**Self-propelled pallet stretch wrapper**

**Who needs it**
- Dispatch halls and small warehouses that wrap pallets by hand, wherever the pallets stand. They order from our catalogue and do their own servicing.

**What it does**
- Drives round a standing pallet clockwise, follows the load's outline without floor marks, and wraps it in stretch film.
- One person takes it to the next pallet and starts it.

**Volume**
- 300 a year.

**Targets**
- Film from 100 mm or less above the floor up to at least 2.0 m.
- Loads from 700 mm square, with no upper limit. It follows either the pallet (145 mm high) or the goods on it.
- Film stretched by at least 200 % before it reaches the load.
- At least 50 m/min along straight sides, at any film height.
- No mains cable while working. 80 pallets a charge, at about 1.5 minutes each; recharged within 12 hours from 220 V.
- With film on and wheels straight: at most 2.0 m long, 1.6 m wide, 3.0 m high and 450 kg.

**Must fit**
- Film rolls 500 mm wide, up to 280 mm across and 16 kg, on 76 mm cores.
- A truck's fork tine, 110 x 40 mm, for lifting it.

**Safety**
- After touching a person at full speed, it stops before its hard front reaches them.
- The film unit stops if it comes down on something.
- Openings near moving parts to ISO 13857. Emergency stop within reach.

**Environment**
- Dry indoor halls, level concrete, 0 to 40 °C.

**Our shop**
- Machining, sheet-metal, welding, moulding and paint shops, with regular suppliers of castings, forgings, extrusions, rubber, springs, electrics and standard drives.

# The design

**What the brief really asks**

Film 500 mm wide that must reach from near the floor to 2.0 m needs about 1.5 m of lift. I take 1,700 mm. With the roll standing 63 mm above the floor, the film then covers 63 to 2,263 mm. The load cases are a 16 kg roll on a moving carriage, the pull of stretching film, and a machine of about 380 kg that has to stop when it touches someone.

**Weight over the driven wheels**

The mast stands at the rear of an 800 x 690 mm body, with the film carriage behind it. The axle of the two driven wheels lies under the mast and a steering unit sits at the nose. Two batteries of 33 kg lie on the deck, at 280 mm.

The alternative is to drive the steered front wheel. That puts motor and power leads on a unit that swings 120 degrees, and drives the end that carries neither mast nor carriage. I drive the rear.

One bought transaxle with a differential turns both wheels. Two separate motors would need speed matching in every corner. The 2,700 rpm motor through 30:1 gives 90 rpm, or 71 m/min on 250 mm tyres. Its 42 N m gives 42 / 0.125 = 336 N. Rolling 396 kg at 3 % takes 117 N, which leaves about 220 N for the film's pull.

**Following the load without a steering motor**

Distance sensors and a steering motor would do it, but shiny film and ragged goods make poor targets. A wheel that touches the load needs neither. It sits on a cranked arm 790 mm long, and a spring turns the whole steering unit toward the pallet.

The spring rate is 2.54 N/mm. Straight ahead it is stretched from 232 to 425 mm, so it pulls 490 N on a 94 mm lever: 46 N m. The feeler touches 413 mm ahead of the steering axis, so it presses on the load with about 110 N. At right lock the lever shrinks to 17 mm and only 5 N m remain. Whether that still turns the wheels must be worked out; if not, the spring's anchor has to move for a longer lever.

Lock is 60 degrees each way. On a 613 mm wheelbase the robot turns about a point 613 / tan 60 = 354 mm from its middle, just outside its own flank. The feeler wheel slides 95 mm up its clamp, so its tread meets either the pallet or, from 157.5 mm up, the goods on it.

A thrust bearing carries the weight and two 6005 bearings guide the post. Two polyurethane-tyred wheels, 125 mm across, run on one axle.

**Stopping on touch**

A spring steel hoop with a contact edge all round turns with the steering. On the centreline its inner face is 338 mm ahead of the steering plate. From the drive's full 1.18 m/s, 50 ms of delay would cost 59 mm. At 2.7 m/s² the rest would cost 1.18² / 5.4 = 258 mm, 317 mm in all, with only about 20 mm to spare. The PLC therefore holds the robot to 60 m/min, or 1.0 m/s, at every film height. The stop then takes 50 + 185 = 235 mm. The spring-applied brake can give 6 x 30 / 0.125 = 1,440 N, and this deceleration asks for about 1,070 N, so tyre grip decides. The margin is 103 mm.

**Raising the film**

A lifting strap can only pull up. A closed 08B chain holds the carriage both ways and fits inside the mast. A self-locking 80:1 worm gearmotor turns a 15-tooth sprocket at 26 rpm: 83 mm/s, 20 s for the full stroke. Carriage, slide and film come to about 72 kg, or 700 N. With 300 N allowed for friction, 1,000 N stands against 1,800 N rated. The peak of 2,600 N is a seventh of the chain's 17.8 kN breaking load.

Four nylon sliders run on two 20 mm square steel rails. They float 1 mm to each rail, so the welded slide may be 2 mm out in width. The carriage arms pass through slots 20 mm wide. The chain lies 160 mm behind them, and ISO 13857 asks for 120.

**Stretching the film**

Braking the roll alone makes stretch depend on roll size and travel speed. Two rollers of equal diameter, tied by an 18:60 toothed belt drive, stretch the film by 60 / 18 - 1 = 233 % whatever the speed.

The 280 W motor drives the fast roller through a second 18:60 pair. This gives 5.6 N m and 450 rpm, or 96 m/min of film against 60 m/min of travel. A sprung dancer roller between two fixed rollers sets the feed speed, and its wrap doesn't change with the load's position. Three rollers ride on a gate that tips open by 35 degrees for threading.

The roll stands on a hub with a felt brake. Two spring leaves grip the core, so that a light roll is held back too. They pass about 1.25 N m, less than the felt's estimated 1.8, so a nearly empty roll may slip on the hub. At a 50 mm radius that still holds the film back with 1.25 / 0.05 = 25 N, against 1.8 / 0.14 = 13 N on a full roll.

**How the pieces are made**

At 300 a year, laser-cut, folded and welded steel needs no special dies. It makes the chassis, mast, carriage and cabinets. Threads and reamed holes are cut after welding where position matters. The mast shells come in two lengths of 1,132 mm to suit a 1,250 mm press brake.

Stubs, bearing seats and most posts are turned. Rails are bright bar, drilled and tapped. Rollers are sawn tube with turned ends. Most steel parts are powder-coated or zinc-plated; the rails are oiled and the springs phosphated.

Drives, wheels, bearings, chain, belts, switchgear and batteries are catalogue parts, which the buyer can also get.

**Leads and controls**

The carriage cable runs in an energy chain inside the mast and ends in a plug. The tiller and bumper leads rise through the hollow steering post, where they only twist. One cabinet holds the charger and main contactor, the other the PLC, three motor controllers and a safety relay. Emergency stop, gate, bumper and the sprung plate under the carriage share one two-channel loop, which stops all three drives.

**Assembly and service**

The chassis is welded and coated, then takes the axle, the steering and the mast with its lift. Cabinets, control box and mast covers follow. The carriage is built on a bench, hooked onto the slide and held by four M6 screws. Batteries, hood, feeler, bumper and tiller come last. The mast cover is in two lengths, so each comes off with the carriage in place. The hood tips forward off the batteries once the tiller is down.

**Check against the brief**

- Film height: met at the top, with the roll reaching 2,263 mm. The lower edge is to be tested: the roll starts at 63 mm, but film narrows as it stretches.
- Loads from 700 mm square: to be tested, because the spring is weakest in tight corners. Nothing drawn sets an upper limit.
- Pallet or goods followed: met as drawn. At the highest setting the tyre begins at 62.5 + 95 = 157.5 mm, which is 12.5 mm above the pallet. With 80 mm of travel it would begin at 142.5 mm, and with goods set back by more than about 12 mm it would still meet the 145 mm pallet.
- Stretch: met by the belt ratio, 233 % against 200. The film's grip on the rollers is to be tested.
- Speed: met, 60 m/min against 50, at every film height. The drive could reach 71, but stopping on touch needs the limit. It slows to 40 at full lock.
- No mains cable while working: met, as both batteries ride on the deck.
- 80 pallets a charge: to be tested. Half of the 1,120 W rating for 1.5 minutes at 70 % efficiency is 20 Wh each, 1.6 of 2.6 kWh.
- Recharge: 110 Ah / 15 A = 7.3 h plus topping up. Expected within 12 h, to be tested.
- Size with the largest roll: met as drawn, 1,811 x 1,396 x 2,636 mm of 2,000 x 1,600 x 3,000. From the roll's rear to the feeler's front is 1,643 mm, which leaves 357 mm for the hoop and edge that the feeler still needs.
- Mass: met by estimate, 380 kg, or 396 with film, of 450. The parts still missing must fit into the other 54.
- Film roll: met; the hub is 74 mm across for the 76 mm core, the roller sleeves are 519 mm long for 500 mm film, and a 280 mm roll clears the carriage cover by about 60 mm. Its 16 kg are in the lift's 72.
- Fork tine: met for size, with a 126 x 50 mm pocket. It takes one tine only, so the centre of gravity is to be worked out and the balance tested. A strap must tie the mast to the truck; it isn't in the model yet.
- Stop on touch: missed at the feeler and the film roll, else to be tested. At 60 m/min the bumper has 103 mm to spare, but its 338 mm holds only on the centreline. The feeler wheel and its arm reach out beside the hoop and have no contact edge. Wheel and arm need their own hoop and contact edge, deeper than the 235 mm that the stop takes but clear of the load. The largest roll stands out 123 mm beyond the left flank, outside the hoop, so the carriage needs an edge as deep ahead of it. Test the stop with the carriage raised, when braking lightens the rear wheels most, and the new hoop round corners and ragged goods.
- Carriage coming down: to be tested. The stop plate reaches under the largest film roll's full 280 mm. If it ended with the carriage base, 35 mm beyond the roll's axis, it would leave 140 - 35 = 105 mm of the roll uncovered. Its outer edge lies 238 mm beyond the nearest guide pin, so test that a touch there trips the switch.
- Openings: missed at the film carriage. The mast slots keep fingers from the chain. The gate's holes lie 36 mm from the stretch rollers: at 8 mm across, ISO 13857 asks for 5, where 11 mm holes would need 80. But a hand fits in where the film passes, so the film's path needs guards, with gaps to be worked out.
- Emergency stop: met, on the panel about 1.3 m above the floor.
- 0 to 40 °C: to be tested, above all the batteries' capacity in the cold.
- One person moves it: met, with the tiller and its buttons. With the tiller 45 degrees down, holding it straight against the spring takes about 46 / 0.66 = 70 N at its end, and steering left up to 55 / 0.66 = 83 N. A lever lifts the brake for pushing.

Other trade-offs: the operator cuts the film, and the mast doesn't fold. Nothing catches the carriage if the chain breaks, so the slide needs a catch that grips the rails when the chain goes slack. Its hold on oiled rails is to be tested with a full roll. If the tiller is let go at left lock, the spring releases 82 J into a buffer. The post that strikes it then works close to its yield stress, so it must be thicker unless the arm's damper takes enough of the blow. That has to be worked out, then tested. The feeler arm swings too and could hit someone: a damper must slow it, yet let it follow corners.

The model below doesn't have the feeler's hoop and contact edge, the roll's contact edge, the guards on the film's path, the slide's catch, the feeler arm's damper or the strap, and release waits for all six.

design.py (build123d, millimetres) builds the pieces and their assembly, and ends with product, the parts list, where each made piece names the folder of its shop programs. Its other words: bodies: what moves as one, the first standing still; joins: how the copies of a body hold; joints: a tree, each at 0 in the pose drawn; flexible: thin and springy; stops: copies that meet at the end of a range; loops: pins that close a linkage; couples: gears, screws, belts and cables; followers: pushed along until they touch; rolls: how it runs on the floor; springs: their two ends; cables: drawn only; order: each copy with the way it comes from, and how far; show: about six seconds of the product at work; along: threaded on before the wire is fixed; carries: the load of its use; yearly: how many are made in a year; spec: the ratings, loads, sizes and flows of such a product; drives: what moves each axis; tools: tool points with their payload. Part 1 of 6:

FILE: design.py
"""Self-propelled pallet stretch wrapper. +x is its rear, +y its right (the pallet side), x = 0 the body's rear face."""
import math
from collections import Counter
from functools import cache

from build123d import *


REAR, FRONT, RIGHT, LEFT, UP, DOWN = (1, 0, 0), (-1, 0, 0), (0, 1, 0), (0, -1, 0), (0, 0, 1), (0, 0, -1)
SIDES = (-1, 1)  # left, right
CLEAR = {3: 3.4, 4: 4.5, 5: 5.5, 6: 6.6, 8: 9, 10: 11, 12: 13.5}  # ISO 273 clearance holes
BEARING_GRIP, SHAFT_GRIP, RING_PLAY = 0.016, 0.006, 0.02  # N7 and k5 seats; the other ring of each bearing slides on its seat


def polar(radius, angle, about=(0, 0)):
    return about[0] + radius * math.cos(math.radians(angle)), about[1] + radius * math.sin(math.radians(angle))


def ring(diameter, count, start=45, about=(0, 0)):
    return [polar(diameter / 2, start + k * 360 / count, about) for k in range(count)]


def grid(us, vs):
    return [(u, v) for u in us for v in vs]


# Chassis
HALF_WIDTH, NOSE_X, NOSE_R = 345, -800, 250
SILL_Z, DECK_Z, DECK_T, WALL_T = 30, 280, 10, 8
UNDER_DECK, INNER_Y, SIDE_END_X = DECK_Z - DECK_T, HALF_WIDTH - WALL_T, NOSE_X + NOSE_R
APRON_Z, APRON_T = 225, 6
SIDE_CUT_BACK = 80  # on the right: room for feeler arm and bumper while the steering buffer gives
FORK_X, FORK_Z, FORK_T = (-412, -286), 220, 4
BULKHEAD_X = -266  # its rear face
AXLE_X, WHEEL_R, WHEEL_W, WHEEL_Y, RIM_R, WHEEL_HUB, ARCH_R = -112, 125, 65, 287, 90, 40, 136
WELL_Y, WELL_Z, KICK_Y, KICK_Z, KICK_SCREWS = 280, 202, 210, 41, (-45, 45)
SEAT_Y, SEAT_W, SEAT_Z, AXLE_PAD_T, AXLE_BOLTS = 225, 70, 160, 12, (-42, 42)
DECK_WAY = (-240, 85)  # cable hole
TRACTION_AT, RELEASE_Y, RELEASE_L, RELEASE_SWING = (-85, 45), 181, 235, 15  # the motor, from the axle; the hand release of its brake

# Steering unit, about its own axis and pointing straight ahead
STEER_X, STEER_POSE, STEER_LOCK = -725, -30, 60
PLATE_Z, PLATE_T, SKIRT_R, SKIRT_T, SKIRT_Z, SKIRT_LEAD, SKIRT_END = 170, 8, 320, 3, 50, 30, 40
UNDER_PLATE = PLATE_Z - PLATE_T
HEAD_BOLTS, POST_BOLTS = ring(92, 4), ring(70, 4)
THRUST_Z, HEAD_BEARINGS, POST_FLANGE, POST_SHOULDER, COLLAR_H = 197, (210, 266), 10, 278, 8
POST_TOP, POST_BORE, PLATE_WAY = POST_SHOULDER + 43, 10, (-175, -25)  # the leads of tiller and bumper rise through the post
POST_FLAT, SEAL_H, LEAD_CLAMP_AT = 8.5, 5, (-105, 110)  # the flat clocks the steering cam
FRONT_R, FRONT_HUB, CHEEK_Y, CHEEK_T = 62.5, 60, 35, 10
FRONT_Y = CHEEK_Y + CHEEK_T
AXLE_TUBE_D, AXLE_TUBE_WALL = 30, 4
CRANK_R, CRANK_ANGLE, SPRING_ANCHOR, SPRING_Z, SPRING_POST_D, HOOK_GROOVE = 95, 20, (STEER_X + 285, -315), 220, 30, 2
CRANK_AT, BUFFER_D, BUFFER_H = polar(CRANK_R, CRANK_ANGLE), 30, 20
STEER_BUFFER_D, STEER_BUFFER_H, BUFFER_REACH, BUFFER_DROP, BUFFER_LUG_W = 40, 30, 90, 22, 60  # the buffer catches the steering when the tiller is let go
STEER_CAM_R, STEER_CAM_OFFSET, STEER_CAM_GAP, SENSOR_REACH = 30, polar(4, 115), 4.5, 13  # the gap shows the steering angle, which peaks at each corner
HOOP_X, HOOP_R, HOOP_T, HOOP_Z, HOOP_H = -460, 273, 1.5, 117, 90  # centre and inner radius of the bow, middle height
HOOP_LEAN = math.degrees(math.asin((SKIRT_R - HOOP_R) / -HOOP_X))
HOOP_SCREWS = (HOOP_Z - 25, HOOP_Z + 25)
EDGE_T, EDGE_H, EDGE_START, EDGE_LEAD = 6, 30, 35, 55  # the contact edge all round the hoop, and its lead, from the hoop's end
TILLER_X, TILLER_Z, TILLER_SWING, TILLER_CHEEK_Y = -295, 205, 70, 31.3
TILLER_W, TILLER_D, TILLER_WALL, TILLER_BLOCK = 60, 30, 2, 40
TILLER_LOW, TILLER_R, TILLER_LEAN, TILLER_HIGH, TILLER_WAY = 170, 650, 32, 258, (-17, 45)
TILLER_STOP_D = 12
TILLER_STOPS = [((TILLER_D + TILLER_STOP_D) / 2, 80), polar((TILLER_D + TILLER_STOP_D) / 2, 180 + TILLER_SWING, polar(70, 90 + TILLER_SWING))]
EYE_H, EYE_R, TILLER_EYE_Z, PLATE_EYE_X = 16, 10, 45, -100
LOOP_D, LOOP_WALL, LOOP_R, LOOP_TOP, LOOP_H, LOOP_TURN, LOOP_DROP, TILLER_BUTTON_Y = 14, 2, 25, 132, 84, 114, 12, 13
FEELER_ROOT, FEELER_ANGLE, FEELER_REACH, FEELER_BOLTS = (-130, 30), 111, 790, (25, 70, 115)
ARM_W, ARM_H, ARM_WALL, ARM_LOW, ARM_R, ARM_CRANK, ARM_RAMP = 50, 30, 3, 280, 120, 30, 130
ARM_RISE = 2 * ARM_R * (1 - math.cos(math.radians(ARM_CRANK))) + ARM_RAMP * math.sin(math.radians(ARM_CRANK))
ARM_HIGH = FEELER_REACH - ARM_W / 2 - ARM_LOW - 2 * ARM_R * math.sin(math.radians(ARM_CRANK)) - ARM_RAMP * math.cos(math.radians(ARM_CRANK))
BLOCK_Z, BLOCK_H, SPINDLE_D, CLAMP_SCREWS = PLATE_Z + ARM_H / 2 + ARM_RISE, 40, 22, (-10, 10)
FEELER_Z, FEELER_HUB, FEELER_R, FEELER_TRAVEL = 75, 75, 160, 95  # raised, the tyre clears a 145 mm pallet

# Mast and lift
MAST_FRONT, MAST_REAR, MAST_Y, MAST_T, MAST_CHAMFER, SLOT_Y, COVER_W, COVER_D, COVER_T = -192, 20, 122, 3, 20, 80, 120, 20, 2  # slots of 20, with the chain 160 behind them: ISO 13857
FOOT_T, MAST_TOP, CAP_T, TAB_T = 10, 2554, 6, 6
MAST_Z = DECK_Z + FOOT_T
SHELL_H = (MAST_TOP - MAST_Z) / 2  # two lengths, butt-welded and ground, for a 1250 brake
MAST_BOLTS, MAST_PAD_T = grid((-175, -30), (-145, 145)), 15
RAIL_X, RAIL, RAIL_Z, RAIL_SCREWS = -38, 20, (300, 2540), (540, 1010, 1480, 1950, 2515)
CAP_SCREWS = grid((-160, -100), (2540,))
COVER_TOP_SCREWS, COVER_FOOT_SCREWS = grid((-30, 30), (2540,)) + grid((-40, 40), (2466,)), grid((-30, 30), (315,))
COVER_SPLIT = 640  # the lower cover comes off with the carriage raised, the upper with it lowered
SPLICE_SCREWS = grid((-30, 30), (COVER_SPLIT - 20, COVER_SPLIT + 20))
COVER_SCREWS = COVER_TOP_SCREWS + COVER_FOOT_SCREWS + sorted(SPLICE_SCREWS, key=lambda p: p[1])
LIMIT_X, LIMIT_Z, LIMIT_SCREWS, LIMIT_EARS, LIMIT_T = -105, 552, (-52, 52), (-16, 16), 6
LIFT = 1700
CHAIN_X, DRIVE_Z, GEARBOX_BOLTS, PAD_T = -150, 360, ring(85, 4), 8
PITCH, ROLLER_D, LINKS, TEETH = 12.7, 8.51, 346, 15  # ISO 606 08B-1
SPROCKET_R = PITCH / 2 / math.sin(math.pi / TEETH)
CHAIN_SPAN = (LINKS - TEETH) / 2 * PITCH
IDLER_Z, IDLER_W, IDLER_CHEEK_T, YOKE_Z, YOKE_H, TENSION_Y = DRIVE_Z + CHAIN_SPAN, 28, 6, 54, 15, (-18, 18)
SLIDE_X, SLIDE_T, SLIDE_Y, SLIDE_Z, SLIDE_ARM_T = -126, 8, 64, (MAST_Z + BUFFER_H, 660), 6
SLIDER_Z, SLIDER, SLIDER_SCREWS, SHIM_T, SLIDER_PLAY = (350, 625), (50, 60, 40), (-16, 16), 1, 0.3
SLIDER_Y = SLIDE_Y + SLIDE_ARM_T + SHIM_T
SLIDER_FLOAT = 1  # to each rail, across the mast: the welded width may stray by 2
SLIDER_FLOOR, SLIDER_SEAT = MAST_Y - MAST_T - RAIL - SLIDER_Y - SLIDER_FLOAT, 16.5
COMB_Z, COMB_T, COMB_OFFSET, COMB_SCREWS, COMB_H = DRIVE_Z + 11.5 * PITCH, 6, 16, (-14, 14), 4 * PITCH
COMB_GAP, COMB_W, BRIDGE_T, BRIDGE_BACK, BRIDGE_H = SLIDE_X - CHAIN_X - COMB_T / 2, COMB_OFFSET + 10, 15, 12, 90
LIFT_BUFFER, TOP_BUFFERS, TOP_BUFFER_Z = (SLIDE_X + SLIDE_T / 2, 0), [(-112, s * (SLIDE_Y + SLIDE_ARM_T / 2)) for s in SIDES], SLIDE_Z[1] + LIFT + BUFFER_H
HOOK, HOOK_D, HANG_SCREWS, HANG_X = (40, 560), 12, grid((38,), (130, 510)), 26
LUG_PLAY, LUG_TENONS, TENON_L = 0.5, (170, 500), 30  # tenons in the carriage back set the lugs' spacing
LUG_Y = SLIDE_Y - LUG_PLAY - TAB_T
MAST_WAYS, PANEL_WAY = grid((-92, 76), (612,)), (-150, 1271)  # cable holes
MAST_CLAMPS, SLIDE_CLAMP, CLAMP_H, CLAMP_EAR = [(-80, 950), (38, 1000), (38, 1390)], (46, 440), 7, -14
SLOT_CLAMP = (-16, (SLOT_Y + COVER_W / 2) / 2, SLIDE_Z[1] + TAB_T)  # holds the carriage cable in the middle of the slot
DRAG_X, DRAG_Y, DRAG_Z, DRAG_R, DRAG = -125, 103, 500, 50, (20, 26)  # energy chain: centre and radius of its bend, section
DRAG_ENDS, DRAG_END_H, DRAG_EAR_Y = (560 + LIFT / 2, 560), 30, 82  # on the mast, on the slide
DRAG_SCREWS = [grid((DRAG_EAR_Y,), (z - 23, z - 7)) for z in DRAG_ENDS]
DRAG_FACES = (MAST_FRONT + MAST_T, DRAG_X + DRAG_R - DRAG[0] / 2)
BEACON, BEACON_SCREWS = (-162, -70), (-35, 35)
LIMIT_LEAD_Y, LEAD_CLAMP_Z = -104, (700, 1130, 1650, 2150)  # the leads of limit switches and beacon run on the front wall, clear of the slide
MAST_LEAD_CLAMPS = grid((LIMIT_LEAD_Y,), LEAD_CLAMP_Z) + grid((BEACON[1],), LEAD_CLAMP_Z[2:])

# Film carriage
BASE_Z, TOP_Z, FRAME_T = 44, 588, 8  # upper face of the base, lower face of the top plate
UNDER_BASE, OVER_TOP = BASE_Z - FRAME_T, TOP_Z + FRAME_T
BACK_X, BACK_Y, BACK_T, BACK_D, CARRIAGE_REAR, CARRIAGE_Y = 58, 120, 4, 42, 229, (-125, 294)
LID_Z, LID_T, LID_SIDE_SCREWS, LID_REAR_SCREWS = (583, 685), 1.5, (85, 205), (-55, 240)
TOP_SCREWS, TOP_DOWELS, TOP_WAY, TIE_POST = grid((76,), (-97, 0, 97)), grid((76,), (-45, 45)), (76, 72), (74, 264)
DOWEL_SLOT = (8, 6.2)  # the left dowel only sets the top plate square
STRETCH_X, STRETCH_Y, STRETCH_D, CORE_D, CORE_WALL = 158, 51, 68, 60, 3
STRETCH_AT, STRETCH_Z, SLEEVE_L = grid((STRETCH_X,), (-STRETCH_Y, STRETCH_Y)), (53, 578), 519  # slow, fast
PLUG_D, PLUG_L, PLUG_GRIP, PLUG_COLLAR, GLUE_GAP = 55, 22, 0.06, 3, 0.1  # each journal is pressed into the bored core, up to its collar
HOUSING_T, HOUSING_SCREWS = 6, ring(53, 3, 0)
BELT_PITCH, SMALL_TEETH, LARGE_TEETH, BELT_Z, MOTOR_SPAN, MOTOR_ANGLE = 5, 18, 60, (612, 644), 135.9, 112  # HTD 5M
SMALL_R, LARGE_R = (n * BELT_PITCH / 2 / math.pi for n in (SMALL_TEETH, LARGE_TEETH))
BELT_LAND, BELT_BACK, PULLEY_SCREW_Z = 0.57, 1.17, 15
MOTOR_AT = polar(MOTOR_SPAN, MOTOR_ANGLE, STRETCH_AT[1])
MOTOR_SCREWS = ring(70, 4, 45, MOTOR_AT)
KEY_Z, KEY_L = 635, 56
BELT_SLANT = math.degrees(math.asin((LARGE_R - SMALL_R) / 2 / STRETCH_Y))
TENSIONER = polar(40, 90 + BELT_SLANT, polar(LARGE_R + BELT_BACK + 11, BELT_SLANT, STRETCH_AT[0]))
IDLE_D, IDLE_WALL, IDLE_Z, END_T, STUB_H = 30, 5, (52, 573), 4, 3  # between the end plates that carry them
IDLE_ENDS = (IDLE_Z[0] + STUB_H, IDLE_Z[1] - STUB_H)
PINCH_AT, GUIDE_AT = [(165, -2 * STRETCH_Y), (145, 0), (145, 2 * STRETCH_Y)], (206, 252)  # they wrap the film 147 and 166 degrees round the stretch rollers
GATE_X, GATE_Y, GATE_D, GATE_T, GATE_Z, GATE_PIN, GATE_SWING = 230, 125, 44, 2, (48, 579), (205, 62), 35
GATE_LUG_Y, GATE_LUG_T, LATCH_Z, TONGUE_X, TONGUE_T, TONGUE_L, TONGUE_R = 116.5, 6, 435, 215, 5, 149, 10
BASE_EDGE, GATE_SLOT_R, GATE_SLOT_ANGLE, PIVOT_D, PIVOT_L, SLOT_PLAY = 204, 32, 73, 8, 4, 0.3
GATE_OPEN_STOP, GATE_SHUT_STOP = polar(GATE_SLOT_R, GATE_SLOT_ANGLE, GATE_PIN), (GATE_X - GATE_D - 3, GATE_Y - GATE_T / 2)
LATCH_SWING = math.degrees(math.asin((GATE_Y - GATE_T - TONGUE_R) / TONGUE_L))
LATCH_LEVER = 40  # its spring holds the tongue shut with 0.55 N m
VENT_D, VENT_PITCH, VENT_RISE, VENT_Z, VENT_ROWS = 8, 60, 27, 100, 17  # ISO 13857: the rollers turn 36 behind these holes
GATE_SWITCH, PHOTOCELL, STRIP_AT, LEAD_WAY, SOCKET_AT = (217, 24), (208, 270, 650), (217, 146), (110, 274), (82, 300)
DANCER_AT, DANCER_ARM, DANCER_ANGLE, DANCER_SWING, DANCER_R, DANCER_TOP = (174, 227), 75, -56, 30, 13, 615  # between two fixed rollers, so its wrap is the same wherever the load stands
DANCER_ROLLER = polar(DANCER_ARM, DANCER_ANGLE, DANCER_AT)
DANCER_STOPS = [polar(DANCER_R + 3, a + turn, polar(45, a, DANCER_AT)) for a, turn in ((DANCER_ANGLE, 90), (DANCER_ANGLE - DANCER_SWING, -90))]
CAM_Z, CAM_T, CAM_LEVER, DANCER_ANCHOR, DANCER_SPRING_Z, SENSOR_ANGLE, SENSOR_Z = 599.5, 12, 45, (70, 226), 627, -90, 607
CAM_ANGLE, LEVER_ANGLE, CAM_R, CAM_LOBE, HOOK_POST_D = -20, 140, 21, 6, 12  # the lobe as fitted; the lever from the lobe
REEL_TUBE_D, REEL_TUBE_WALL, REEL_SCREWS = 25, 2, (110, 390)
REEL_AT, REEL_D, REEL_Z, REEL_BEARINGS, REEL_TUBE, CONE_Z = (205, -328), 74, 47, (52, 84), (104, 410), 365  # for a 76 mm film core
DISC_Z, DISC_T, HUB_TAPER = 60, 3, (116, 146)  # 500 mm film runs in the middle of the rollers
LEAF_W, LEAF_T, LEAF_FLOOR, LEAF_CREST, LEAF_Z, LEAF_SCREW_Z = 15, 0.5, 32, 39.1, (64, 70, 90, 110, 121), 116  # two bowed leaves press some 55 N each into the core
LEAF_SLOT = (LEAF_W + 1, DISC_Z + 1, 3)  # width, lower end, corner radius
STOP_PLATE_Z, STOP_PLATE_T, STOP_TRAVEL, STOP_PINS, STOP_SWITCH = 16, 2, 12.5, [(78, -95), (78, 235), (180, 264), (185, -230)], (118, 0)
STOP_PIN_D, STOP_CLIP_Z, FILM_ROLL_D = 8, BASE_Z + 1.6, 280

# Cabinets, hood, batteries and control box
CABINET_X, CABINET_TOP, CABINET_RIDGE, CABINET_EAVE, CABINET_Y, CABINET_T, CABINET_FLOOR_T = -400, 680, -230, 636, (126, 330), 2, 4
CABINET_OUTLINE = [(0, DECK_Z), (0, CABINET_TOP), (CABINET_RIDGE, CABINET_TOP), (CABINET_X, CABINET_EAVE), (CABINET_X, DECK_Z)]
CABINET_SCREWS, CABINET_WAYS = grid((-360, -40), (200, 305)), grid((-372,), (312, 432, 474, 516, 612))
DOOR_T, DOOR_HINGES, HINGE_OFFSET, LOCK_AT, LOCK_PEG, KEEPER_Y, KEEPER_W = 1.5, (325, 625), 7, (-343, 535), 105, 320, 24
INLET_AT, INLET_SCREWS, ISOLATOR_Y = (-275, 622), grid((-20, 20), (-20, 20)), -275
GEAR_AT, GEAR_PLATE, GEAR_T, BOSS_H, BOSSES = (-175, 470), (320, 310), 4, 10.5, grid((-150, 150), (-145, 145))
DRIVER_X, DRIVER_Y, DRIVER_EARS = (-115, -45, 25), -75, (-58, 58)
DIN_RAILS, DIN_END = [(0, 0, 80, 316), (1, 0, 80, 316), (1, 109, -75, 102)], 8  # cabinet, middle and length of each; screws from the ends
DIN_SCREWS = [grid((x + DIN_END - length / 2, x - DIN_END + length / 2), (y,)) for _, x, y, length in DIN_RAILS]
DIN_UNITS = {  # rail, place across the plate, width, depth, terminals in a row
    "Main breaker": (0, -45, 27, 78, 1), "Control breaker": (0, 5, 18, 78, 1), "Contactor": (0, 70, 54, 98, 3),
    "Digital module": (1, -139, 36, 80, 4), "Analogue module": (1, -102, 36, 80, 4), "PLC": (1, -29, 108, 80, 12), "Logic supply": (1, 43, 33, 98, 3), "Terminal blocks": (1, 79, 36, 56, 3),
    "Film breaker": (1, 107, 18, 78, 1), "Lift breaker": (1, 126, 18, 78, 1), "Traction breaker": (1, 145, 18, 78, 1),
    "Safety relay": (2, 71, 22.5, 110, 4), "Panel terminals": (2, 99, 31, 66, 6), "Bumper terminals": (2, 121, 11, 66, 2), "Carriage terminals": (2, 141, 26, 66, 5)}
DIN_H, EARTH_AT = 84, (130, 135)
HOOD_REAR, HOOD_TOP, HOOD_T, HOOD_SWING, GRIP_AT, GRIP = -403, 640, 1.5, 65, (-470, 517), (82, 32)
HOOD_PIN, HOOD_HINGES, LEAF_SCREWS, LEAF_REACH, LEAF_HEAD = (NOSE_X - 8, DECK_Z - 2), (-60, 60), (-18, 18), 18, 7.32
STAY_FOOT, STAY_PIN, STAY_Y = (-605, 300), (-540, 403), HALF_WIDTH - HOOD_T - RAIL
BATTERY, BATTERY_X, BATTERY_Y, BATTERY_POST, BATTERY_RODS, BRACKET_T = (330, 175, 215), -577, 60, (135, 55), (-15, 15), 3
ANGLE_X, ANGLE_Y, ANGLE_SCREWS = -500, 120, grid((-40, 40), (21,))
BOX_AT, BOX, BOX_T = (-100, 1456), (212, 432, 90), 2
BOX_SCREWS, BOX_STRIP = grid((-170, -75), (1300, 1610)), (0, 45)
FASCIA_SCREWS = grid((-97, 97), (-200, 0, 200))
SCREEN_AT, SCREEN_BODY, GLASS, SCREEN_SCREWS, GAUGE_AT, GAUGE = (0, 110), (146, 118), (136, 86), grid((-80, 80), (-66, 66)), (-42, -16), (44, 25)
POWER_AT, BUTTONS_AT, ESTOP_AT = (42, -16), grid((-42, 42), (-80,)), (0, -164)
STRIP_PITCH, STRIP_WAYS, BOX_STRIP_WAYS = 8, 12, 16  # terminal strips of carriage and control box
STRIP_SCREWS, BOX_STRIP_SCREWS = ([s * (ways * STRIP_PITCH / 2 + 6) for s in SIDES] for ways in (STRIP_WAYS, BOX_STRIP_WAYS))

# Springs: wire, outer diameter, active coils, free length
STEERING_SPRING, TILLER_SPRING, DANCER_SPRING, STOP_SPRING, LATCH_SPRING = (5.5, 56, 28, 232), (3.2, 24, 32, 125), (2.5, 20, 20, 74), (0.7, 11, 3, 20), (1.4, 13, 32, 68)


# ---------------------------------------------------------------- places

def at(point, way=UP, x=None):
    """A place whose z axis points that way."""
    return Plane(point, x_dir=x, z_dir=way).location


def lengthwise(y):
    """For a plate drawn in (x, z): its thickness runs from y to the left."""
    return Plane.XZ.offset(-y).location


def crosswise(x):
    """For a plate drawn in (y, z): its thickness runs from x to the rear."""
    return Plane.YZ.offset(x).location


def both_sides(y, t):
    """A left and a right plate whose inner faces lie y from the middle."""
    return [lengthwise(-y), lengthwise(y + t)]


def spot(place, *point):
    return tuple((place * Pos(*point)).position)


def heading(place, way):
    return tuple(Vector(spot(place, *way)) - place.position)


FLIP = Rot(180, 0, 0)
AXLE = Pos(AXLE_X, 0, WHEEL_R)
HUBS = [at((AXLE_X, s * WHEEL_Y, WHEEL_R), (0, s, 0), UP) for s in SIDES]
RELEASE = AXLE * at((TRACTION_AT[0], RELEASE_Y, TRACTION_AT[1]), REAR, RIGHT)
STEER = Pos(STEER_X, 0, 0) * Rot(0, 0, STEER_POSE)
THRUST = Pos(STEER_X, 0, HEAD_BEARINGS[0]) * FLIP
STEER_STOPS = [Pos(STEER_X, 0, 0) * Rot(0, 0, CRANK_ANGLE + s * STEER_LOCK) * at((BUFFER_REACH, s * (SPRING_POST_D / 2 + STEER_BUFFER_H), UNDER_DECK - BUFFER_DROP), (0, -s, 0), DOWN) for s in SIDES]
CORNER_SENSOR = at((STEER_X + STEER_CAM_R + STEER_CAM_GAP + SENSOR_REACH, 0, DECK_Z + SENSOR_Z - OVER_TOP), REAR, UP)
EDGE_OUTLET = at((*polar(EDGE_LEAD, 180 + HOOP_LEAN, polar(SKIRT_R + HOOP_T, 90 + HOOP_LEAN)), HOOP_Z), (*polar(1, 90 + HOOP_LEAN), 0))
LEAD_CLAMP = Pos(*LEAD_CLAMP_AT, UNDER_PLATE) * FLIP
FRONT_HUBS = [STEER * at((0, s * FRONT_Y, FRONT_R), (0, s, 0)) for s in SIDES]
HOOP_SEATS = [at((*polar(SKIRT_LEAD / 2, s * (180 + HOOP_LEAN), polar(SKIRT_R, s * (90 + HOOP_LEAN))), z), (*polar(1, s * (90 + HOOP_LEAN)), 0)) for s in SIDES for z in HOOP_SCREWS]
TILLER = STEER * Pos(TILLER_X, 0, TILLER_Z)
TILLER_END = Pos(TILLER_R, 0, TILLER_BLOCK / 2 + TILLER_LOW) * Rot(0, TILLER_LEAN, 0) * Pos(-TILLER_R, 0, TILLER_HIGH)
FEELER_ARM = Pos(*FEELER_ROOT, 0) * Rot(0, 0, FEELER_ANGLE)
FEELER = STEER * FEELER_ARM * Pos(FEELER_REACH, 0, 0)
GEARBOX = Pos(MAST_FRONT - PAD_T, 0, DRIVE_Z)
CHAIN = at((CHAIN_X, 0, DRIVE_Z), FRONT, UP)
SPROCKET = CHAIN * Rot(0, 0, 90)
IDLER = CHAIN * Pos(CHAIN_SPAN, 0, 0) * Rot(0, 0, 90 - 180 / TEETH)
SLIDERS = [at((RAIL_X, s * SLIDER_Y, z), (0, s, 0), REAR) for s in SIDES for z in SLIDER_Z]
COMBS = [at((CHAIN_X - COMB_T / 2, SPROCKET_R, COMB_Z), REAR, (0, s, 0)) for s in SIDES]
LIMITS = [at((LIMIT_X, MAST_T - MAST_Y, z), RIGHT, UP) for z in (LIMIT_Z, LIMIT_Z + LIFT)]
HOUSINGS = [Pos(*p, BASE_Z) for p in STRETCH_AT] + [Pos(*p, TOP_Z) * FLIP for p in STRETCH_AT]
ROLLER_ENDS = [Pos(*p, STRETCH_Z[0]) * FLIP for p in STRETCH_AT] + [Pos(*p, STRETCH_Z[1]) for p in STRETCH_AT]
LARGE_PULLEYS = [Pos(*STRETCH_AT[0], BELT_Z[1]), Pos(*STRETCH_AT[1], BELT_Z[0])]
SMALL_PULLEYS = [Pos(*STRETCH_AT[1], BELT_Z[1]), Pos(*MOTOR_AT, BELT_Z[0])]
IDLE_AT = [*PINCH_AT, DANCER_ROLLER, GUIDE_AT]
IDLE_SEATS = [place for p in IDLE_AT for place in (Pos(*p, IDLE_ENDS[0]), Pos(*p, IDLE_ENDS[1]) * FLIP)]  # z points into the roller
SOCKET = at((SOCKET_AT[0], BACK_Y, SOCKET_AT[1]), RIGHT)
LATCH = at((GATE_X, 0, LATCH_Z), REAR, RIGHT)
DANCER_CAM = Pos(*DANCER_AT, CAM_Z) * Rot(0, 0, CAM_ANGLE)
CAM_POST = DANCER_CAM * Pos(*polar(CAM_LEVER, LEVER_ANGLE), CAM_T)
STRIP = Pos(*STRIP_AT, OVER_TOP) * Rot(0, 0, 90)
LEAVES = [Rot(0, 0, 90 * s) for s in SIDES]
DANCER_SENSOR = at((*polar(42, SENSOR_ANGLE, DANCER_AT), SENSOR_Z), (*polar(1, SENSOR_ANGLE), 0), UP)
GEAR = [at((GEAR_AT[0], s * (CABINET_Y[0] + BOSS_H + GEAR_T), GEAR_AT[1]), (0, s, 0), (-s, 0, 0)) for s in SIDES]  # faces of the mounting plates
LOCKS = [at((LOCK_AT[0], s * HALF_WIDTH, LOCK_AT[1]), (0, s, 0), DOWN) for s in SIDES]
DOOR_PINS = [Pos(HINGE_OFFSET, s * CABINET_Y[1], z) for s in SIDES for z in DOOR_HINGES]
HOOD_PINS = [at((NOSE_X, y, HOOD_PIN[1]), FRONT, UP) for y in HOOD_HINGES]
STAY = at((STAY_FOOT[0], STAY_Y - 0.5, STAY_FOOT[1]), LEFT, (STAY_PIN[0] - STAY_FOOT[0], 0, STAY_PIN[1] - STAY_FOOT[1]))
LEAF_HOLES = [y + v for y in HOOD_HINGES for v in LEAF_SCREWS]
ISOLATOR = at(((CABINET_RIDGE + CABINET_X) / 2, ISOLATOR_Y, (CABINET_TOP + CABINET_EAVE) / 2), (CABINET_EAVE - CABINET_TOP, 0, CABINET_RIDGE - CABINET_X), RIGHT)
INLET = at((0, *INLET_AT), REAR, RIGHT)
ANGLES = [Pos(x, s * y, DECK_Z) * Rot(0, 0, 90 - 90 * s * out) for s in SIDES
          for x, y, out in ((ANGLE_X, BATTERY_Y, -1), (ANGLE_X, BATTERY_Y + BATTERY[1], 1), (BATTERY_X - BATTERY[0] / 2, ANGLE_Y, 0))]
CONTROL_BOX = lengthwise(-MAST_Y) * Pos(*BOX_AT)
PANEL = CONTROL_BOX * Pos(0, 0, BOX[2] + BOX_T)
BUTTONS = [PANEL * Pos(*p) for p in BUTTONS_AT]
CLAMPS = [at((MAST_FRONT + MAST_T, *p), REAR, RIGHT) for p in MAST_CLAMPS] + [at(SLOT_CLAMP, UP, RIGHT), at((SLIDE_CLAMP[0], SLIDE_Y + SLIDE_ARM_T, SLIDE_CLAMP[1]), RIGHT, REAR)]
LEAD_CLAMPS = [STEER * LEAD_CLAMP] + [at((MAST_FRONT + MAST_T, *p), REAR, LEFT) for p in MAST_LEAD_CLAMPS]


def between(a, b, inset):
    # Each hook goes round its pin at a or b; it is drawn ending against the pin
    step = (Vector(b) - Vector(a)).normalized() * inset
    return Vector(a) + step, Vector(b) - step


STEERING_HOOKS = between((*SPRING_ANCHOR, SPRING_Z), spot(STEER, *CRANK_AT, SPRING_Z), SPRING_POST_D / 2 - HOOK_GROOVE + STEERING_SPRING[0] / 2)
TILLER_HOOKS = between(spot(STEER, PLATE_EYE_X, 0, PLATE_Z + EYE_H), spot(TILLER, TILLER_D / 2 + EYE_H, 0, TILLER_EYE_Z), EYE_R + TILLER_SPRING[0] / 2)
DANCER_HOOKS = between((*DANCER_ANCHOR, DANCER_SPRING_Z), (*spot(CAM_POST, 0, 0, 0)[:2], DANCER_SPRING_Z), HOOK_POST_D / 2 - HOOK_GROOVE + DANCER_SPRING[0] / 2)
LATCH_EYE = at((TONGUE_X + TONGUE_T / 2, GATE_Y - GATE_T, LATCH_Z + LATCH_LEVER), REAR, UP)
LATCH_HOOKS = between(spot(LATCH_EYE, 0, EYE_H, 0), spot(LATCH_EYE, 0, GATE_Y - GATE_T, 0), EYE_R + LATCH_SPRING[0] / 2)


# ---------------------------------------------------------------- features

def rectangle(u0, u1, v0, v1, radius=0, mode=Mode.ADD):
    with Locations(((u0 + u1) / 2, (v0 + v1) / 2)):
        if radius:
            RectangleRounded(abs(u1 - u0), abs(v1 - v0), radius, mode=mode)
        else:
            Rectangle(abs(u1 - u0), abs(v1 - v0), mode=mode)


def holes(d, points):
    with Locations(*points):
        Circle(d / 2, mode=Mode.SUBTRACT)


def block(x0, x1, y0, y1, z0, z1, mode=Mode.ADD):
    with Locations(((x0 + x1) / 2, (y0 + y1) / 2, (z0 + z1) / 2)):
        Box(abs(x1 - x0), abs(y1 - y0), abs(z1 - z0), mode=mode)


def rod(d, z0, z1, places=(Pos(),), mode=Mode.ADD):
    """A cylinder along the z axis of each place."""
    with Locations(*[p * Pos(0, 0, (z0 + z1) / 2) for p in places]):
        Cylinder(d / 2, abs(z1 - z0), mode=mode)


def drill(d, depth, places):
    """Holes into faces whose outward normals are the places' z axes."""
    rod(d, -depth, 0.5, places, Mode.SUBTRACT)


def tap_blind(d, pitch, depth, places):
    """A blind thread, with its core hole three pitches deeper."""
    drill(d, depth, places)
    drill(round(d - pitch, 1), depth + 3 * pitch, places)


def hexagon(flats, z0, z1, mode=Mode.ADD):
    with BuildSketch(Plane.XY.offset(z0)) as outline:
        RegularPolygon(flats / 2, 6, major_radius=False)
    extrude(outline.sketch, z1 - z0, mode=mode)


def pad(u0, u1, v0, v1, radius, z0, z1, mode=Mode.ADD):
    with BuildSketch(Plane.XY.offset(z0)) as outline:
        rectangle(u0, u1, v0, v1, radius)
    extrude(outline.sketch, z1 - z0, mode=mode)


def turn(*profile, mode=Mode.ADD):
    """Revolves (radius, z) points about z."""
    with BuildSketch(Plane.XZ) as half:
        Polygon(*profile, align=None)
    revolve(half.sketch, Axis.Z, mode=mode)


def stepped(z, outside, inside=(), edge=0.5):
    """A turned body from z upward. Steps are (diameter, the z where it ends); outer corners are chamfered by edge."""
    def stairs(steps):
        starts = [z, *(end for _, end in steps)]
        return [Vector(d / 2, level) for (d, end), start in zip(steps, starts) for level in (start, end)]

    corners, profile = stairs(outside) + stairs(inside or [(0, outside[-1][1])])[::-1], []
    for before, p, after in zip(corners[-1:] + corners, corners, corners[1:] + corners[:1]):
        a, b = p - before, after - p
        broken = edge and p.X > 0 and a.cross(b).Z > 0 and min(a.length, b.length) > 1.9 * edge
        profile += [p - a.normalized() * edge, p + b.normalized() * edge] if broken else [p]
    turn(*[(p.X, p.Y) for p in profile])


def keyseat(width, length, floor, z, depth=10, mode=Mode.SUBTRACT):
    """DIN 6885 A seat on the +x side of a shaft along z."""
    with BuildSketch(Plane.YZ.offset(floor)) as outline:
        with Locations((0, z)):
            SlotOverall(length, width, rotation=90)
    extrude(outline.sketch, depth, mode=mode)


def fold(plane, path, t, length, radius=None):
    """A bent sheet: one face runs along path, the metal lies to its left, bends have that inside radius."""
    points, radius = [Vector(p) for p in path], radius or t
    lefts = [Vector(0, 0, 1).cross(b - a).normalized() for a, b in zip(points, points[1:])]
    other = [p + (m + n) * (t / (1 + m.dot(n))) for p, m, n in zip(points, lefts[:1] + lefts, lefts + lefts[-1:])]
    with BuildSketch() as section:
        Polygon(*points, *other[::-1], align=None)
        for p, q, m, n in zip(points[1:], other[1:], lefts, lefts[1:]):
            inner, outer = (q, p) if m.cross(n).Z > 0 else (p, q)
            fillet(section.vertices().sort_by_distance(inner)[0], radius)
            fillet(section.vertices().sort_by_distance(outer)[0], radius + t)
    extrude(plane * section.sketch, length, dir=plane.z_dir)


def pan(outline, depth, t, wing=0.0, relief=0.0):
    """A sheet on z = 0 with every edge of its anticlockwise outline folded up. Wings close the corners, reliefs open them."""
    points = [Vector(p) for p in outline]
    lefts = [Vector(0, 0, 1).cross(b - a).normalized() for a, b in zip(points, points[1:] + points[:1])]
    floor = [p + (m + n) * (2 * t / (1 + m.dot(n))) for p, m, n in zip(points, lefts[-1:] + lefts, lefts)]
    with BuildSketch() as base:
        Polygon(*floor, align=None)
    with BuildSketch() as bend:
        with Locations((0, 2 * t)):
            Circle(2 * t)
            Circle(t, mode=Mode.SUBTRACT)
        rectangle(0, 2 * t, 0, 2 * t, mode=Mode.INTERSECT)
    with BuildSketch() as wall:
        rectangle(t, 2 * t, 2 * t, depth)
    extrude(base.sketch, t)
    for a, b, left in zip(floor, floor[1:] + floor[:1], lefts):
        plane, length = Plane(b, x_dir=-left, z_dir=a - b), (a - b).length
        extrude(plane.offset(relief) * bend.sketch, length - 2 * relief, dir=plane.z_dir)
        extrude(plane.offset(relief - wing) * wall.sketch, length - 2 * (relief - wing), dir=plane.z_dir)


def bent_line(plane, start, way, moves):
    """The centre line of a bent tube: a number is a straight, (radius, angle) a bend to the left."""
    with BuildLine() as path:
        end, along = Vector(start), Vector(way)
        for move in moves:
            leg = JernArc(end, along, *move) if isinstance(move, tuple) else Line(end, end + along * move)
            end, along = leg @ 1, leg % 1
    return plane * path.wire()


# ---------------------------------------------------------------- chassis

def nose_path(rear):
    """Round the front of the body, from its right side to its left."""
    return [(rear, HALF_WIDTH), (NOSE_X, HALF_WIDTH), (NOSE_X, -HALF_WIDTH), (rear, -HALF_WIDTH)]


def make_deck():
    with BuildPart() as deck:
        with BuildSketch() as plan:
            rectangle(NOSE_X, 0, -HALF_WIDTH, HALF_WIDTH)
            fillet(plan.vertices().group_by(Axis.X)[0], NOSE_R)
            holes(60.3, [(STEER_X, 0)])
            holes(CLEAR[8], [(STEER_X + x, y) for x, y in HEAD_BOLTS])
            holes(12.3, [SPRING_ANCHOR])
            holes(25, [DECK_WAY])
            holes(CLEAR[12], MAST_BOLTS)
            holes(8, grid((BATTERY_X,), BATTERY_RODS))
            holes(6, [(x, s * y) for x, y in CABINET_SCREWS for s in SIDES] + [spot(p, *q)[:2] for p in ANGLES for q in ANGLE_SCREWS])
        extrude(amount=DECK_T)
    return deck.part


def make_side_plate(cut_back=0):
    with BuildPart() as plate:
        with BuildSketch():
            rectangle(SIDE_END_X, 0, SILL_Z, UNDER_DECK)
            holes(2 * ARCH_R, [(AXLE_X, WHEEL_R)])
            rectangle(AXLE_X, 0, 0, WHEEL_R, mode=Mode.SUBTRACT)
            rectangle(*FORK_X, FORK_Z, DECK_Z, FORK_T, Mode.SUBTRACT)
            rectangle(SIDE_END_X, SIDE_END_X + 20, APRON_Z, DECK_Z, mode=Mode.SUBTRACT)  # the apron's end lies here
            if cut_back:
                rectangle(NOSE_X, SIDE_END_X + cut_back, 0, APRON_Z, FORK_T, Mode.SUBTRACT)
        extrude(amount=WALL_T)
    return plate.part


def make_rear_plate():
    with BuildPart() as plate:
        with BuildSketch():
            rectangle(-INNER_Y, INNER_Y, WELL_Z, UNDER_DECK)
            rectangle(-WELL_Y, WELL_Y, SILL_Z, WELL_Z)
            holes(5, [(s * KICK_Y + y, KICK_Z) for s in SIDES for y in KICK_SCREWS])
            x, y, z = RELEASE.position
            rectangle(y - 6, y + 6, z - 7, z + 7 - x * math.tan(math.radians(RELEASE_SWING)), 5, Mode.SUBTRACT)  # for the brake's release lever
        extrude(amount=WALL_T)
    return plate.part


def make_kick_strip():
    with BuildPart() as strip:
        with BuildSketch():
            RectangleRounded(130, 18, 3)
            holes(CLEAR[5], grid(KICK_SCREWS, (0,)))
        extrude(amount=BRACKET_T)
    return strip.part


def make_bulkhead():
    with BuildPart() as plate:
        with BuildSketch():
            rectangle(-INNER_Y, INNER_Y, SILL_Z, UNDER_DECK)
            rectangle(-150, 150, 80, 190, 30, Mode.SUBTRACT)  # air for the motor
        extrude(amount=WALL_T)
    return plate.part


def make_fork_channel():
    x0, x1, z = FORK_X[0] - FORK_T, FORK_X[1] + FORK_T, FORK_Z - FORK_T
    with BuildPart() as channel:
        fold(Plane.XY, [(x0, UNDER_DECK), (x0, z), (x1, z), (x1, UNDER_DECK)], FORK_T, 2 * INNER_Y, 5)
    return channel.part


def make_apron():
    with BuildPart() as apron:
        fold(Plane.XY, nose_path(SIDE_END_X + 20), APRON_T, UNDER_DECK - APRON_Z, NOSE_R - APRON_T)
        drill(6, APRON_T, [at((NOSE_X, y, HOOD_PIN[1] - LEAF_REACH - APRON_Z), FRONT) for y in LEAF_HOLES])
    return apron.part


def make_axle_seat():
    with BuildPart() as seat:
        with BuildSketch():
            rectangle(BULKHEAD_X, -WALL_T, -SEAT_W / 2, SEAT_W / 2)
            holes(10, [(AXLE_X + x, 0) for x in AXLE_BOLTS])
        extrude(amount=DECK_T)
    return seat.part


def make_axle_web():
    with BuildPart() as web:
        block(BULKHEAD_X, -WALL_T, SEAT_Z + DECK_T, UNDER_DECK, 0, WALL_T)
    return web.part


def make_mast_pad():
    with BuildPart() as plate:
        block(-15, 15, -15, 15, -MAST_PAD_T, 0)
        drill(12, MAST_PAD_T, [Pos()])
    return plate.part


def make_buffer_lug():
    with BuildPart() as lug:
        with BuildSketch() as outline:
            rectangle(-BUFFER_DROP, STEER_BUFFER_D / 2, -BUFFER_LUG_W / 2, BUFFER_LUG_W / 2)
            fillet(outline.vertices().group_by(Axis.X)[-1], 8)
            holes(8, [(0, 0)])
        extrude(amount=-DECK_T)
    return lug.part


def make_spring_post():
    groove, r, root = SPRING_Z - PLATE_Z, SPRING_POST_D / 2, SPRING_POST_D / 2 - HOOK_GROOVE
    with BuildPart() as post:
        stepped(-7, [(12, 0), (SPRING_POST_D, 95)])
        turn((root, groove - 3), (r, groove - 3), (r, groove + 3), (root, groove + 3), mode=Mode.SUBTRACT)  # for the hook
    return post.part


# ---------------------------------------------------------------- steering, bumper, tiller and feeler

def make_steering_head():
    """Its skirt shuts the greased thrust bearing in, over a felt seal."""
    with BuildPart() as head:
        stepped(THRUST_Z - SEAL_H - 2, [(68, UNDER_DECK - 12), (110, UNDER_DECK), (60, DECK_Z + 4)], [(61, HEAD_BEARINGS[0]), (47 - BEARING_GRIP, POST_SHOULDER), (41, DECK_Z + 4)])
        drill(8, 12, [Pos(*p, UNDER_DECK) for p in HEAD_BOLTS])
    return head.part


def make_head_sleeve():
    length = HEAD_BEARINGS[1] - HEAD_BEARINGS[0] - 12
    with BuildPart() as sleeve:
        stepped(0, [(46.8, length)], [(41, length)])
    return sleeve.part


def make_steering_post():
    with BuildPart() as post:
        stepped(PLATE_Z - 7, [(30, PLATE_Z), (90, PLATE_Z + POST_FLANGE), (55, THRUST_Z - SEAL_H), (50, THRUST_Z), (40.04, THRUST_Z + 8), (30, HEAD_BEARINGS[0] - 0.5),
                              (25 - RING_PLAY, POST_SHOULDER), (20, POST_TOP)], [(POST_BORE, POST_TOP)])
        block(POST_FLAT, 11, -11, 11, POST_SHOULDER + COLLAR_H - 1, POST_TOP, Mode.SUBTRACT)
        drill(CLEAR[8], POST_FLANGE, [Pos(*p, PLATE_Z + POST_FLANGE) for p in POST_BOLTS])
    return post.part


def make_post_sleeve():
    length = HEAD_BEARINGS[1] - HEAD_BEARINGS[0] - 12
    with BuildPart() as sleeve:
        stepped(0, [(31, length)], [(25.2, length)])
    return sleeve.part


def make_post_collar():
    with BuildPart() as collar:
        stepped(0, [(31, COLLAR_H)], [(20.5, COLLAR_H)])
    return collar.part


def make_steering_cam():
    """It also overhangs the head, so that the post stays in when the robot is lifted."""
    with BuildPart() as cam:
        with BuildSketch():
            with Locations(STEER_CAM_OFFSET):
                Circle(STEER_CAM_R)
            holes(20.3, [(0, 0)])
            rectangle(POST_FLAT + 0.15, 12, -8, 8)  # lies on the post's flat
        extrude(amount=PLATE_T)
    return cam.part


def skirt_path(side, radius=SKIRT_R):
    """Front end, corner of the tangents and rear end of a wheel skirt."""
    start = 90 + HOOP_LEAN
    corner = polar(radius / math.cos(math.radians(start - SKIRT_END) / 2), side * (start + SKIRT_END) / 2)
    return [polar(SKIRT_LEAD, side * (start + 90), polar(radius, side * start)), corner, polar(10, side * (SKIRT_END - 90), polar(radius, side * SKIRT_END))]


def make_steering_plate():
    with BuildPart() as plate:
        with BuildSketch() as plan:
            Polygon((-395, 55), (-235, 55), (-215, 175), *skirt_path(1), (140, 70), (140, -70), *skirt_path(-1)[::-1], (-125, -115), (-235, -55), (-395, -55), align=None)
            fillet([plan.vertices().sort_by_distance((*skirt_path(s)[1], 0))[0] for s in SIDES], SKIRT_R)
            fillet(plan.vertices().group_by(Axis.X)[0], 12)
            holes(30.3, [(0, 0)])
            holes(12.3, [CRANK_AT])
            holes(8, POST_BOLTS + [spot(FEELER_ARM, x, 0)[:2] for x in FEELER_BOLTS])
            holes(14, [PLATE_WAY])
            holes(3, [spot(LEAD_CLAMP, CLAMP_EAR, 0)[:2]])
        extrude(amount=PLATE_T)
    return plate.part


def make_wheel_skirt(side):
    with BuildPart() as skirt:
        fold(Plane.XY.offset(SKIRT_Z), skirt_path(side)[::-side], SKIRT_T, UNDER_PLATE - SKIRT_Z, SKIRT_R - SKIRT_T)
        drill(CLEAR[6], SKIRT_T + 1, HOOP_SEATS)
    return skirt.part


def make_wheel_cheek():
    with BuildPart() as cheek:
        with BuildSketch() as outline:
            Polygon((-60, UNDER_PLATE), (-22, FRONT_R - 25), (22, FRONT_R - 25), (60, UNDER_PLATE), align=None)
            fillet(outline.vertices().group_by(Axis.Y)[0], 20)
            holes(20, [(0, FRONT_R)])
        extrude(amount=CHEEK_T)
    return cheek.part


def make_axle_tube():
    """It holds the wheel cheeks apart against the axle's nuts."""
    return make_tube(AXLE_TUBE_D, AXLE_TUBE_WALL, 2 * CHEEK_Y)


def make_front_axle():
    seat = FRONT_Y + FRONT_HUB - 2
    with BuildPart() as axle:
        stepped(-seat - 27, [(16, -seat), (19.96, seat), (16, seat + 27)])
    return axle.part


def hoop_path(t, start=0):
    """So far outside the hoop's inner face, from its right end to its left."""
    ends = [polar(start, s * (180 + HOOP_LEAN), polar(SKIRT_R + t, s * (90 + HOOP_LEAN))) for s in SIDES]
    return [ends[1], (-(SKIRT_R + t) / math.sin(math.radians(HOOP_LEAN)), 0), ends[0]]


def make_bumper_hoop():
    with BuildPart() as hoop:
        fold(Plane.XY.offset(HOOP_Z - HOOP_H / 2), hoop_path(HOOP_T), HOOP_T, HOOP_H, HOOP_R)
        drill(CLEAR[6], HOOP_T + 1, [p * Pos(0, 0, HOOP_T) for p in HOOP_SEATS])
        drill(10, HOOP_T + 1, [EDGE_OUTLET])
    return hoop.part


def make_tiller_cheek():
    foot = PLATE_Z - TILLER_Z
    with BuildPart() as cheek:
        with BuildSketch() as outline:
            Polygon((-90, foot), (40, foot), (40, 98), (5, 98), (-90, 15), align=None)
            fillet(outline.vertices().filter_by_position(Axis.Y, 0, 100), 15)
            holes(16, [(0, 0)])
            holes(TILLER_STOP_D + 0.3, TILLER_STOPS)
        extrude(amount=WALL_T)
    return cheek.part


def make_tiller_stop():
    with BuildPart() as bar:
        Cylinder(TILLER_STOP_D / 2, 2 * (TILLER_CHEEK_Y + WALL_T + 4))
    return bar.part


def make_spring_eye():
    with BuildPart() as eye:
        with BuildSketch():
            rectangle(-EYE_R, EYE_R, 0, EYE_H)
            with Locations((0, EYE_H)):
                Circle(EYE_R)
            holes(8, [(0, EYE_H)])
        extrude(amount=TAB_T / 2, both=True)
    return eye.part


def make_tiller_pin():
    grip = 2 * (TILLER_CHEEK_Y + WALL_T) + 0.4
    with BuildPart() as pin:
        stepped(-4, [(22, 0), (15.95, grip + 5)])
        turn((7.6, grip), (8, grip), (8, grip + 1.1), (7.6, grip + 1.1), mode=Mode.SUBTRACT)  # DIN 471 groove
    return pin.part


def make_tiller_block():
    with BuildPart() as pivot:
        Box(TILLER_D, TILLER_W, TILLER_BLOCK)
        drill(18, TILLER_W, [at((0, TILLER_W / 2, 0), RIGHT)])
    return pivot.part


TILLER_MOVES = [TILLER_LOW, (TILLER_R, -TILLER_LEAN), TILLER_HIGH]
LOOP_SLANT = (LOOP_H - 2 * LOOP_R) / math.sin(math.radians(LOOP_TURN))
LOOP_MOVES = [LOOP_TOP, (LOOP_R, -LOOP_TURN), LOOP_SLANT, (LOOP_R, LOOP_TURN - 180), LOOP_TOP + LOOP_SLANT * math.cos(math.radians(LOOP_TURN))]
ARM_MOVES = [ARM_LOW, (ARM_R, ARM_CRANK), ARM_RAMP, (ARM_R, -ARM_CRANK), ARM_HIGH]


def make_tiller_tube():
    with BuildPart() as tube:
        with BuildSketch(Plane.XY.offset(TILLER_BLOCK / 2)):
            RectangleRounded(TILLER_D, TILLER_W, 2 * TILLER_WALL)
            RectangleRounded(TILLER_D - 2 * TILLER_WALL, TILLER_W - 2 * TILLER_WALL, TILLER_WALL, mode=Mode.SUBTRACT)
        sweep(path=bent_line(Plane.XZ, (0, TILLER_BLOCK / 2), (0, 1), TILLER_MOVES))
        drill(12, TILLER_WALL, [at((TILLER_D / 2, *TILLER_WAY), REAR)])
    return tube.part


def make_tiller_cap():
    with BuildPart() as cap:
        with BuildSketch():
            RectangleRounded(TILLER_D, TILLER_W, 2 * TILLER_WALL)
            holes(16.2, grid((0,), (-TILLER_BUTTON_Y, TILLER_BUTTON_Y)))
        extrude(amount=TILLER_WALL)
    return cap.part


def make_tiller_loop():
    with BuildPart() as loop:
        with BuildSketch(Plane.YZ):
            Circle(LOOP_D / 2)
            Circle(LOOP_D / 2 - LOOP_WALL, mode=Mode.SUBTRACT)
        sweep(path=bent_line(Plane.XZ, (0, 0), (1, 0), LOOP_MOVES))
    return loop.part

def make_feeler_arm():
    with BuildPart() as arm:
        with BuildSketch(Plane.YZ):
            RectangleRounded(ARM_W, ARM_H, 2 * ARM_WALL)
            RectangleRounded(ARM_W - 2 * ARM_WALL, ARM_H - 2 * ARM_WALL, ARM_WALL, mode=Mode.SUBTRACT)
        sweep(path=bent_line(Plane.XZ, (0, 0), (1, 0), ARM_MOVES))
        drill(CLEAR[8], ARM_H, [Pos(x, 0, ARM_H / 2) for x in FEELER_BOLTS])
        drill(15, ARM_WALL, [Pos(x, 0, ARM_H / 2) for x in FEELER_BOLTS])  # the heads pass through the upper wall
    return arm.part


def make_feeler_clamp_bar():
    """It lies in the arm and spreads the screws' load to its side walls."""
    with BuildPart() as bar:
        with BuildSketch():
            rectangle(FEELER_BOLTS[0] - 20, FEELER_BOLTS[-1] + 20, -18, 18, 4)
            holes(CLEAR[8], grid(FEELER_BOLTS, (0,)))
        extrude(amount=PLATE_T)
    return bar.part


def make_feeler_block():
    with BuildPart() as clamp:
        Box(ARM_W, ARM_W, BLOCK_H)
        drill(SPINDLE_D + 0.5, BLOCK_H, [Pos(0, 0, BLOCK_H / 2)])
        drill(8, ARM_W / 2, [at((ARM_W / 2, 0, z), REAR) for z in CLAMP_SCREWS])
    return clamp.part


FEELER_CLIPS = (BLOCK_Z - BLOCK_H / 2 - FEELER_TRAVEL - 1.2, BLOCK_Z + BLOCK_H / 2)


def make_feeler_spindle():
    with BuildPart() as spindle:
        stepped(FEELER_Z - 25, [(16, FEELER_Z + 2), (19.96, FEELER_Z + FEELER_HUB), (SPINDLE_D, FEELER_CLIPS[1] + 8)])
        for z in FEELER_CLIPS:  # DIN 471 grooves
            turn((10.5, z), (11, z), (11, z + 1.3), (10.5, z + 1.3), mode=Mode.SUBTRACT)
    return spindle.part


def make_spring(sizes, length):
    wire, outer = sizes[:2]
    with BuildPart() as spring:
        stepped(0, [(outer, length)], [(outer - 2 * wire, length)], 0)
    return spring.part


def make_steering_spring():
    return make_spring(STEERING_SPRING, math.dist(*STEERING_HOOKS))


def make_tiller_spring():
    return make_spring(TILLER_SPRING, math.dist(*TILLER_HOOKS))


def make_dancer_spring():
    return make_spring(DANCER_SPRING, math.dist(*DANCER_HOOKS))


def make_latch_spring():
    return make_spring(LATCH_SPRING, math.dist(*LATCH_HOOKS))


def make_stop_plate_spring():
    return make_spring(STOP_SPRING, UNDER_BASE - STOP_PLATE_Z - STOP_PLATE_T)


# ---------------------------------------------------------------- mast and slide

def mast_outline(side):
    return [(MAST_FRONT, side * MAST_Y), (MAST_REAR - MAST_CHAMFER, side * MAST_Y), (MAST_REAR, side * (MAST_Y - MAST_CHAMFER))]
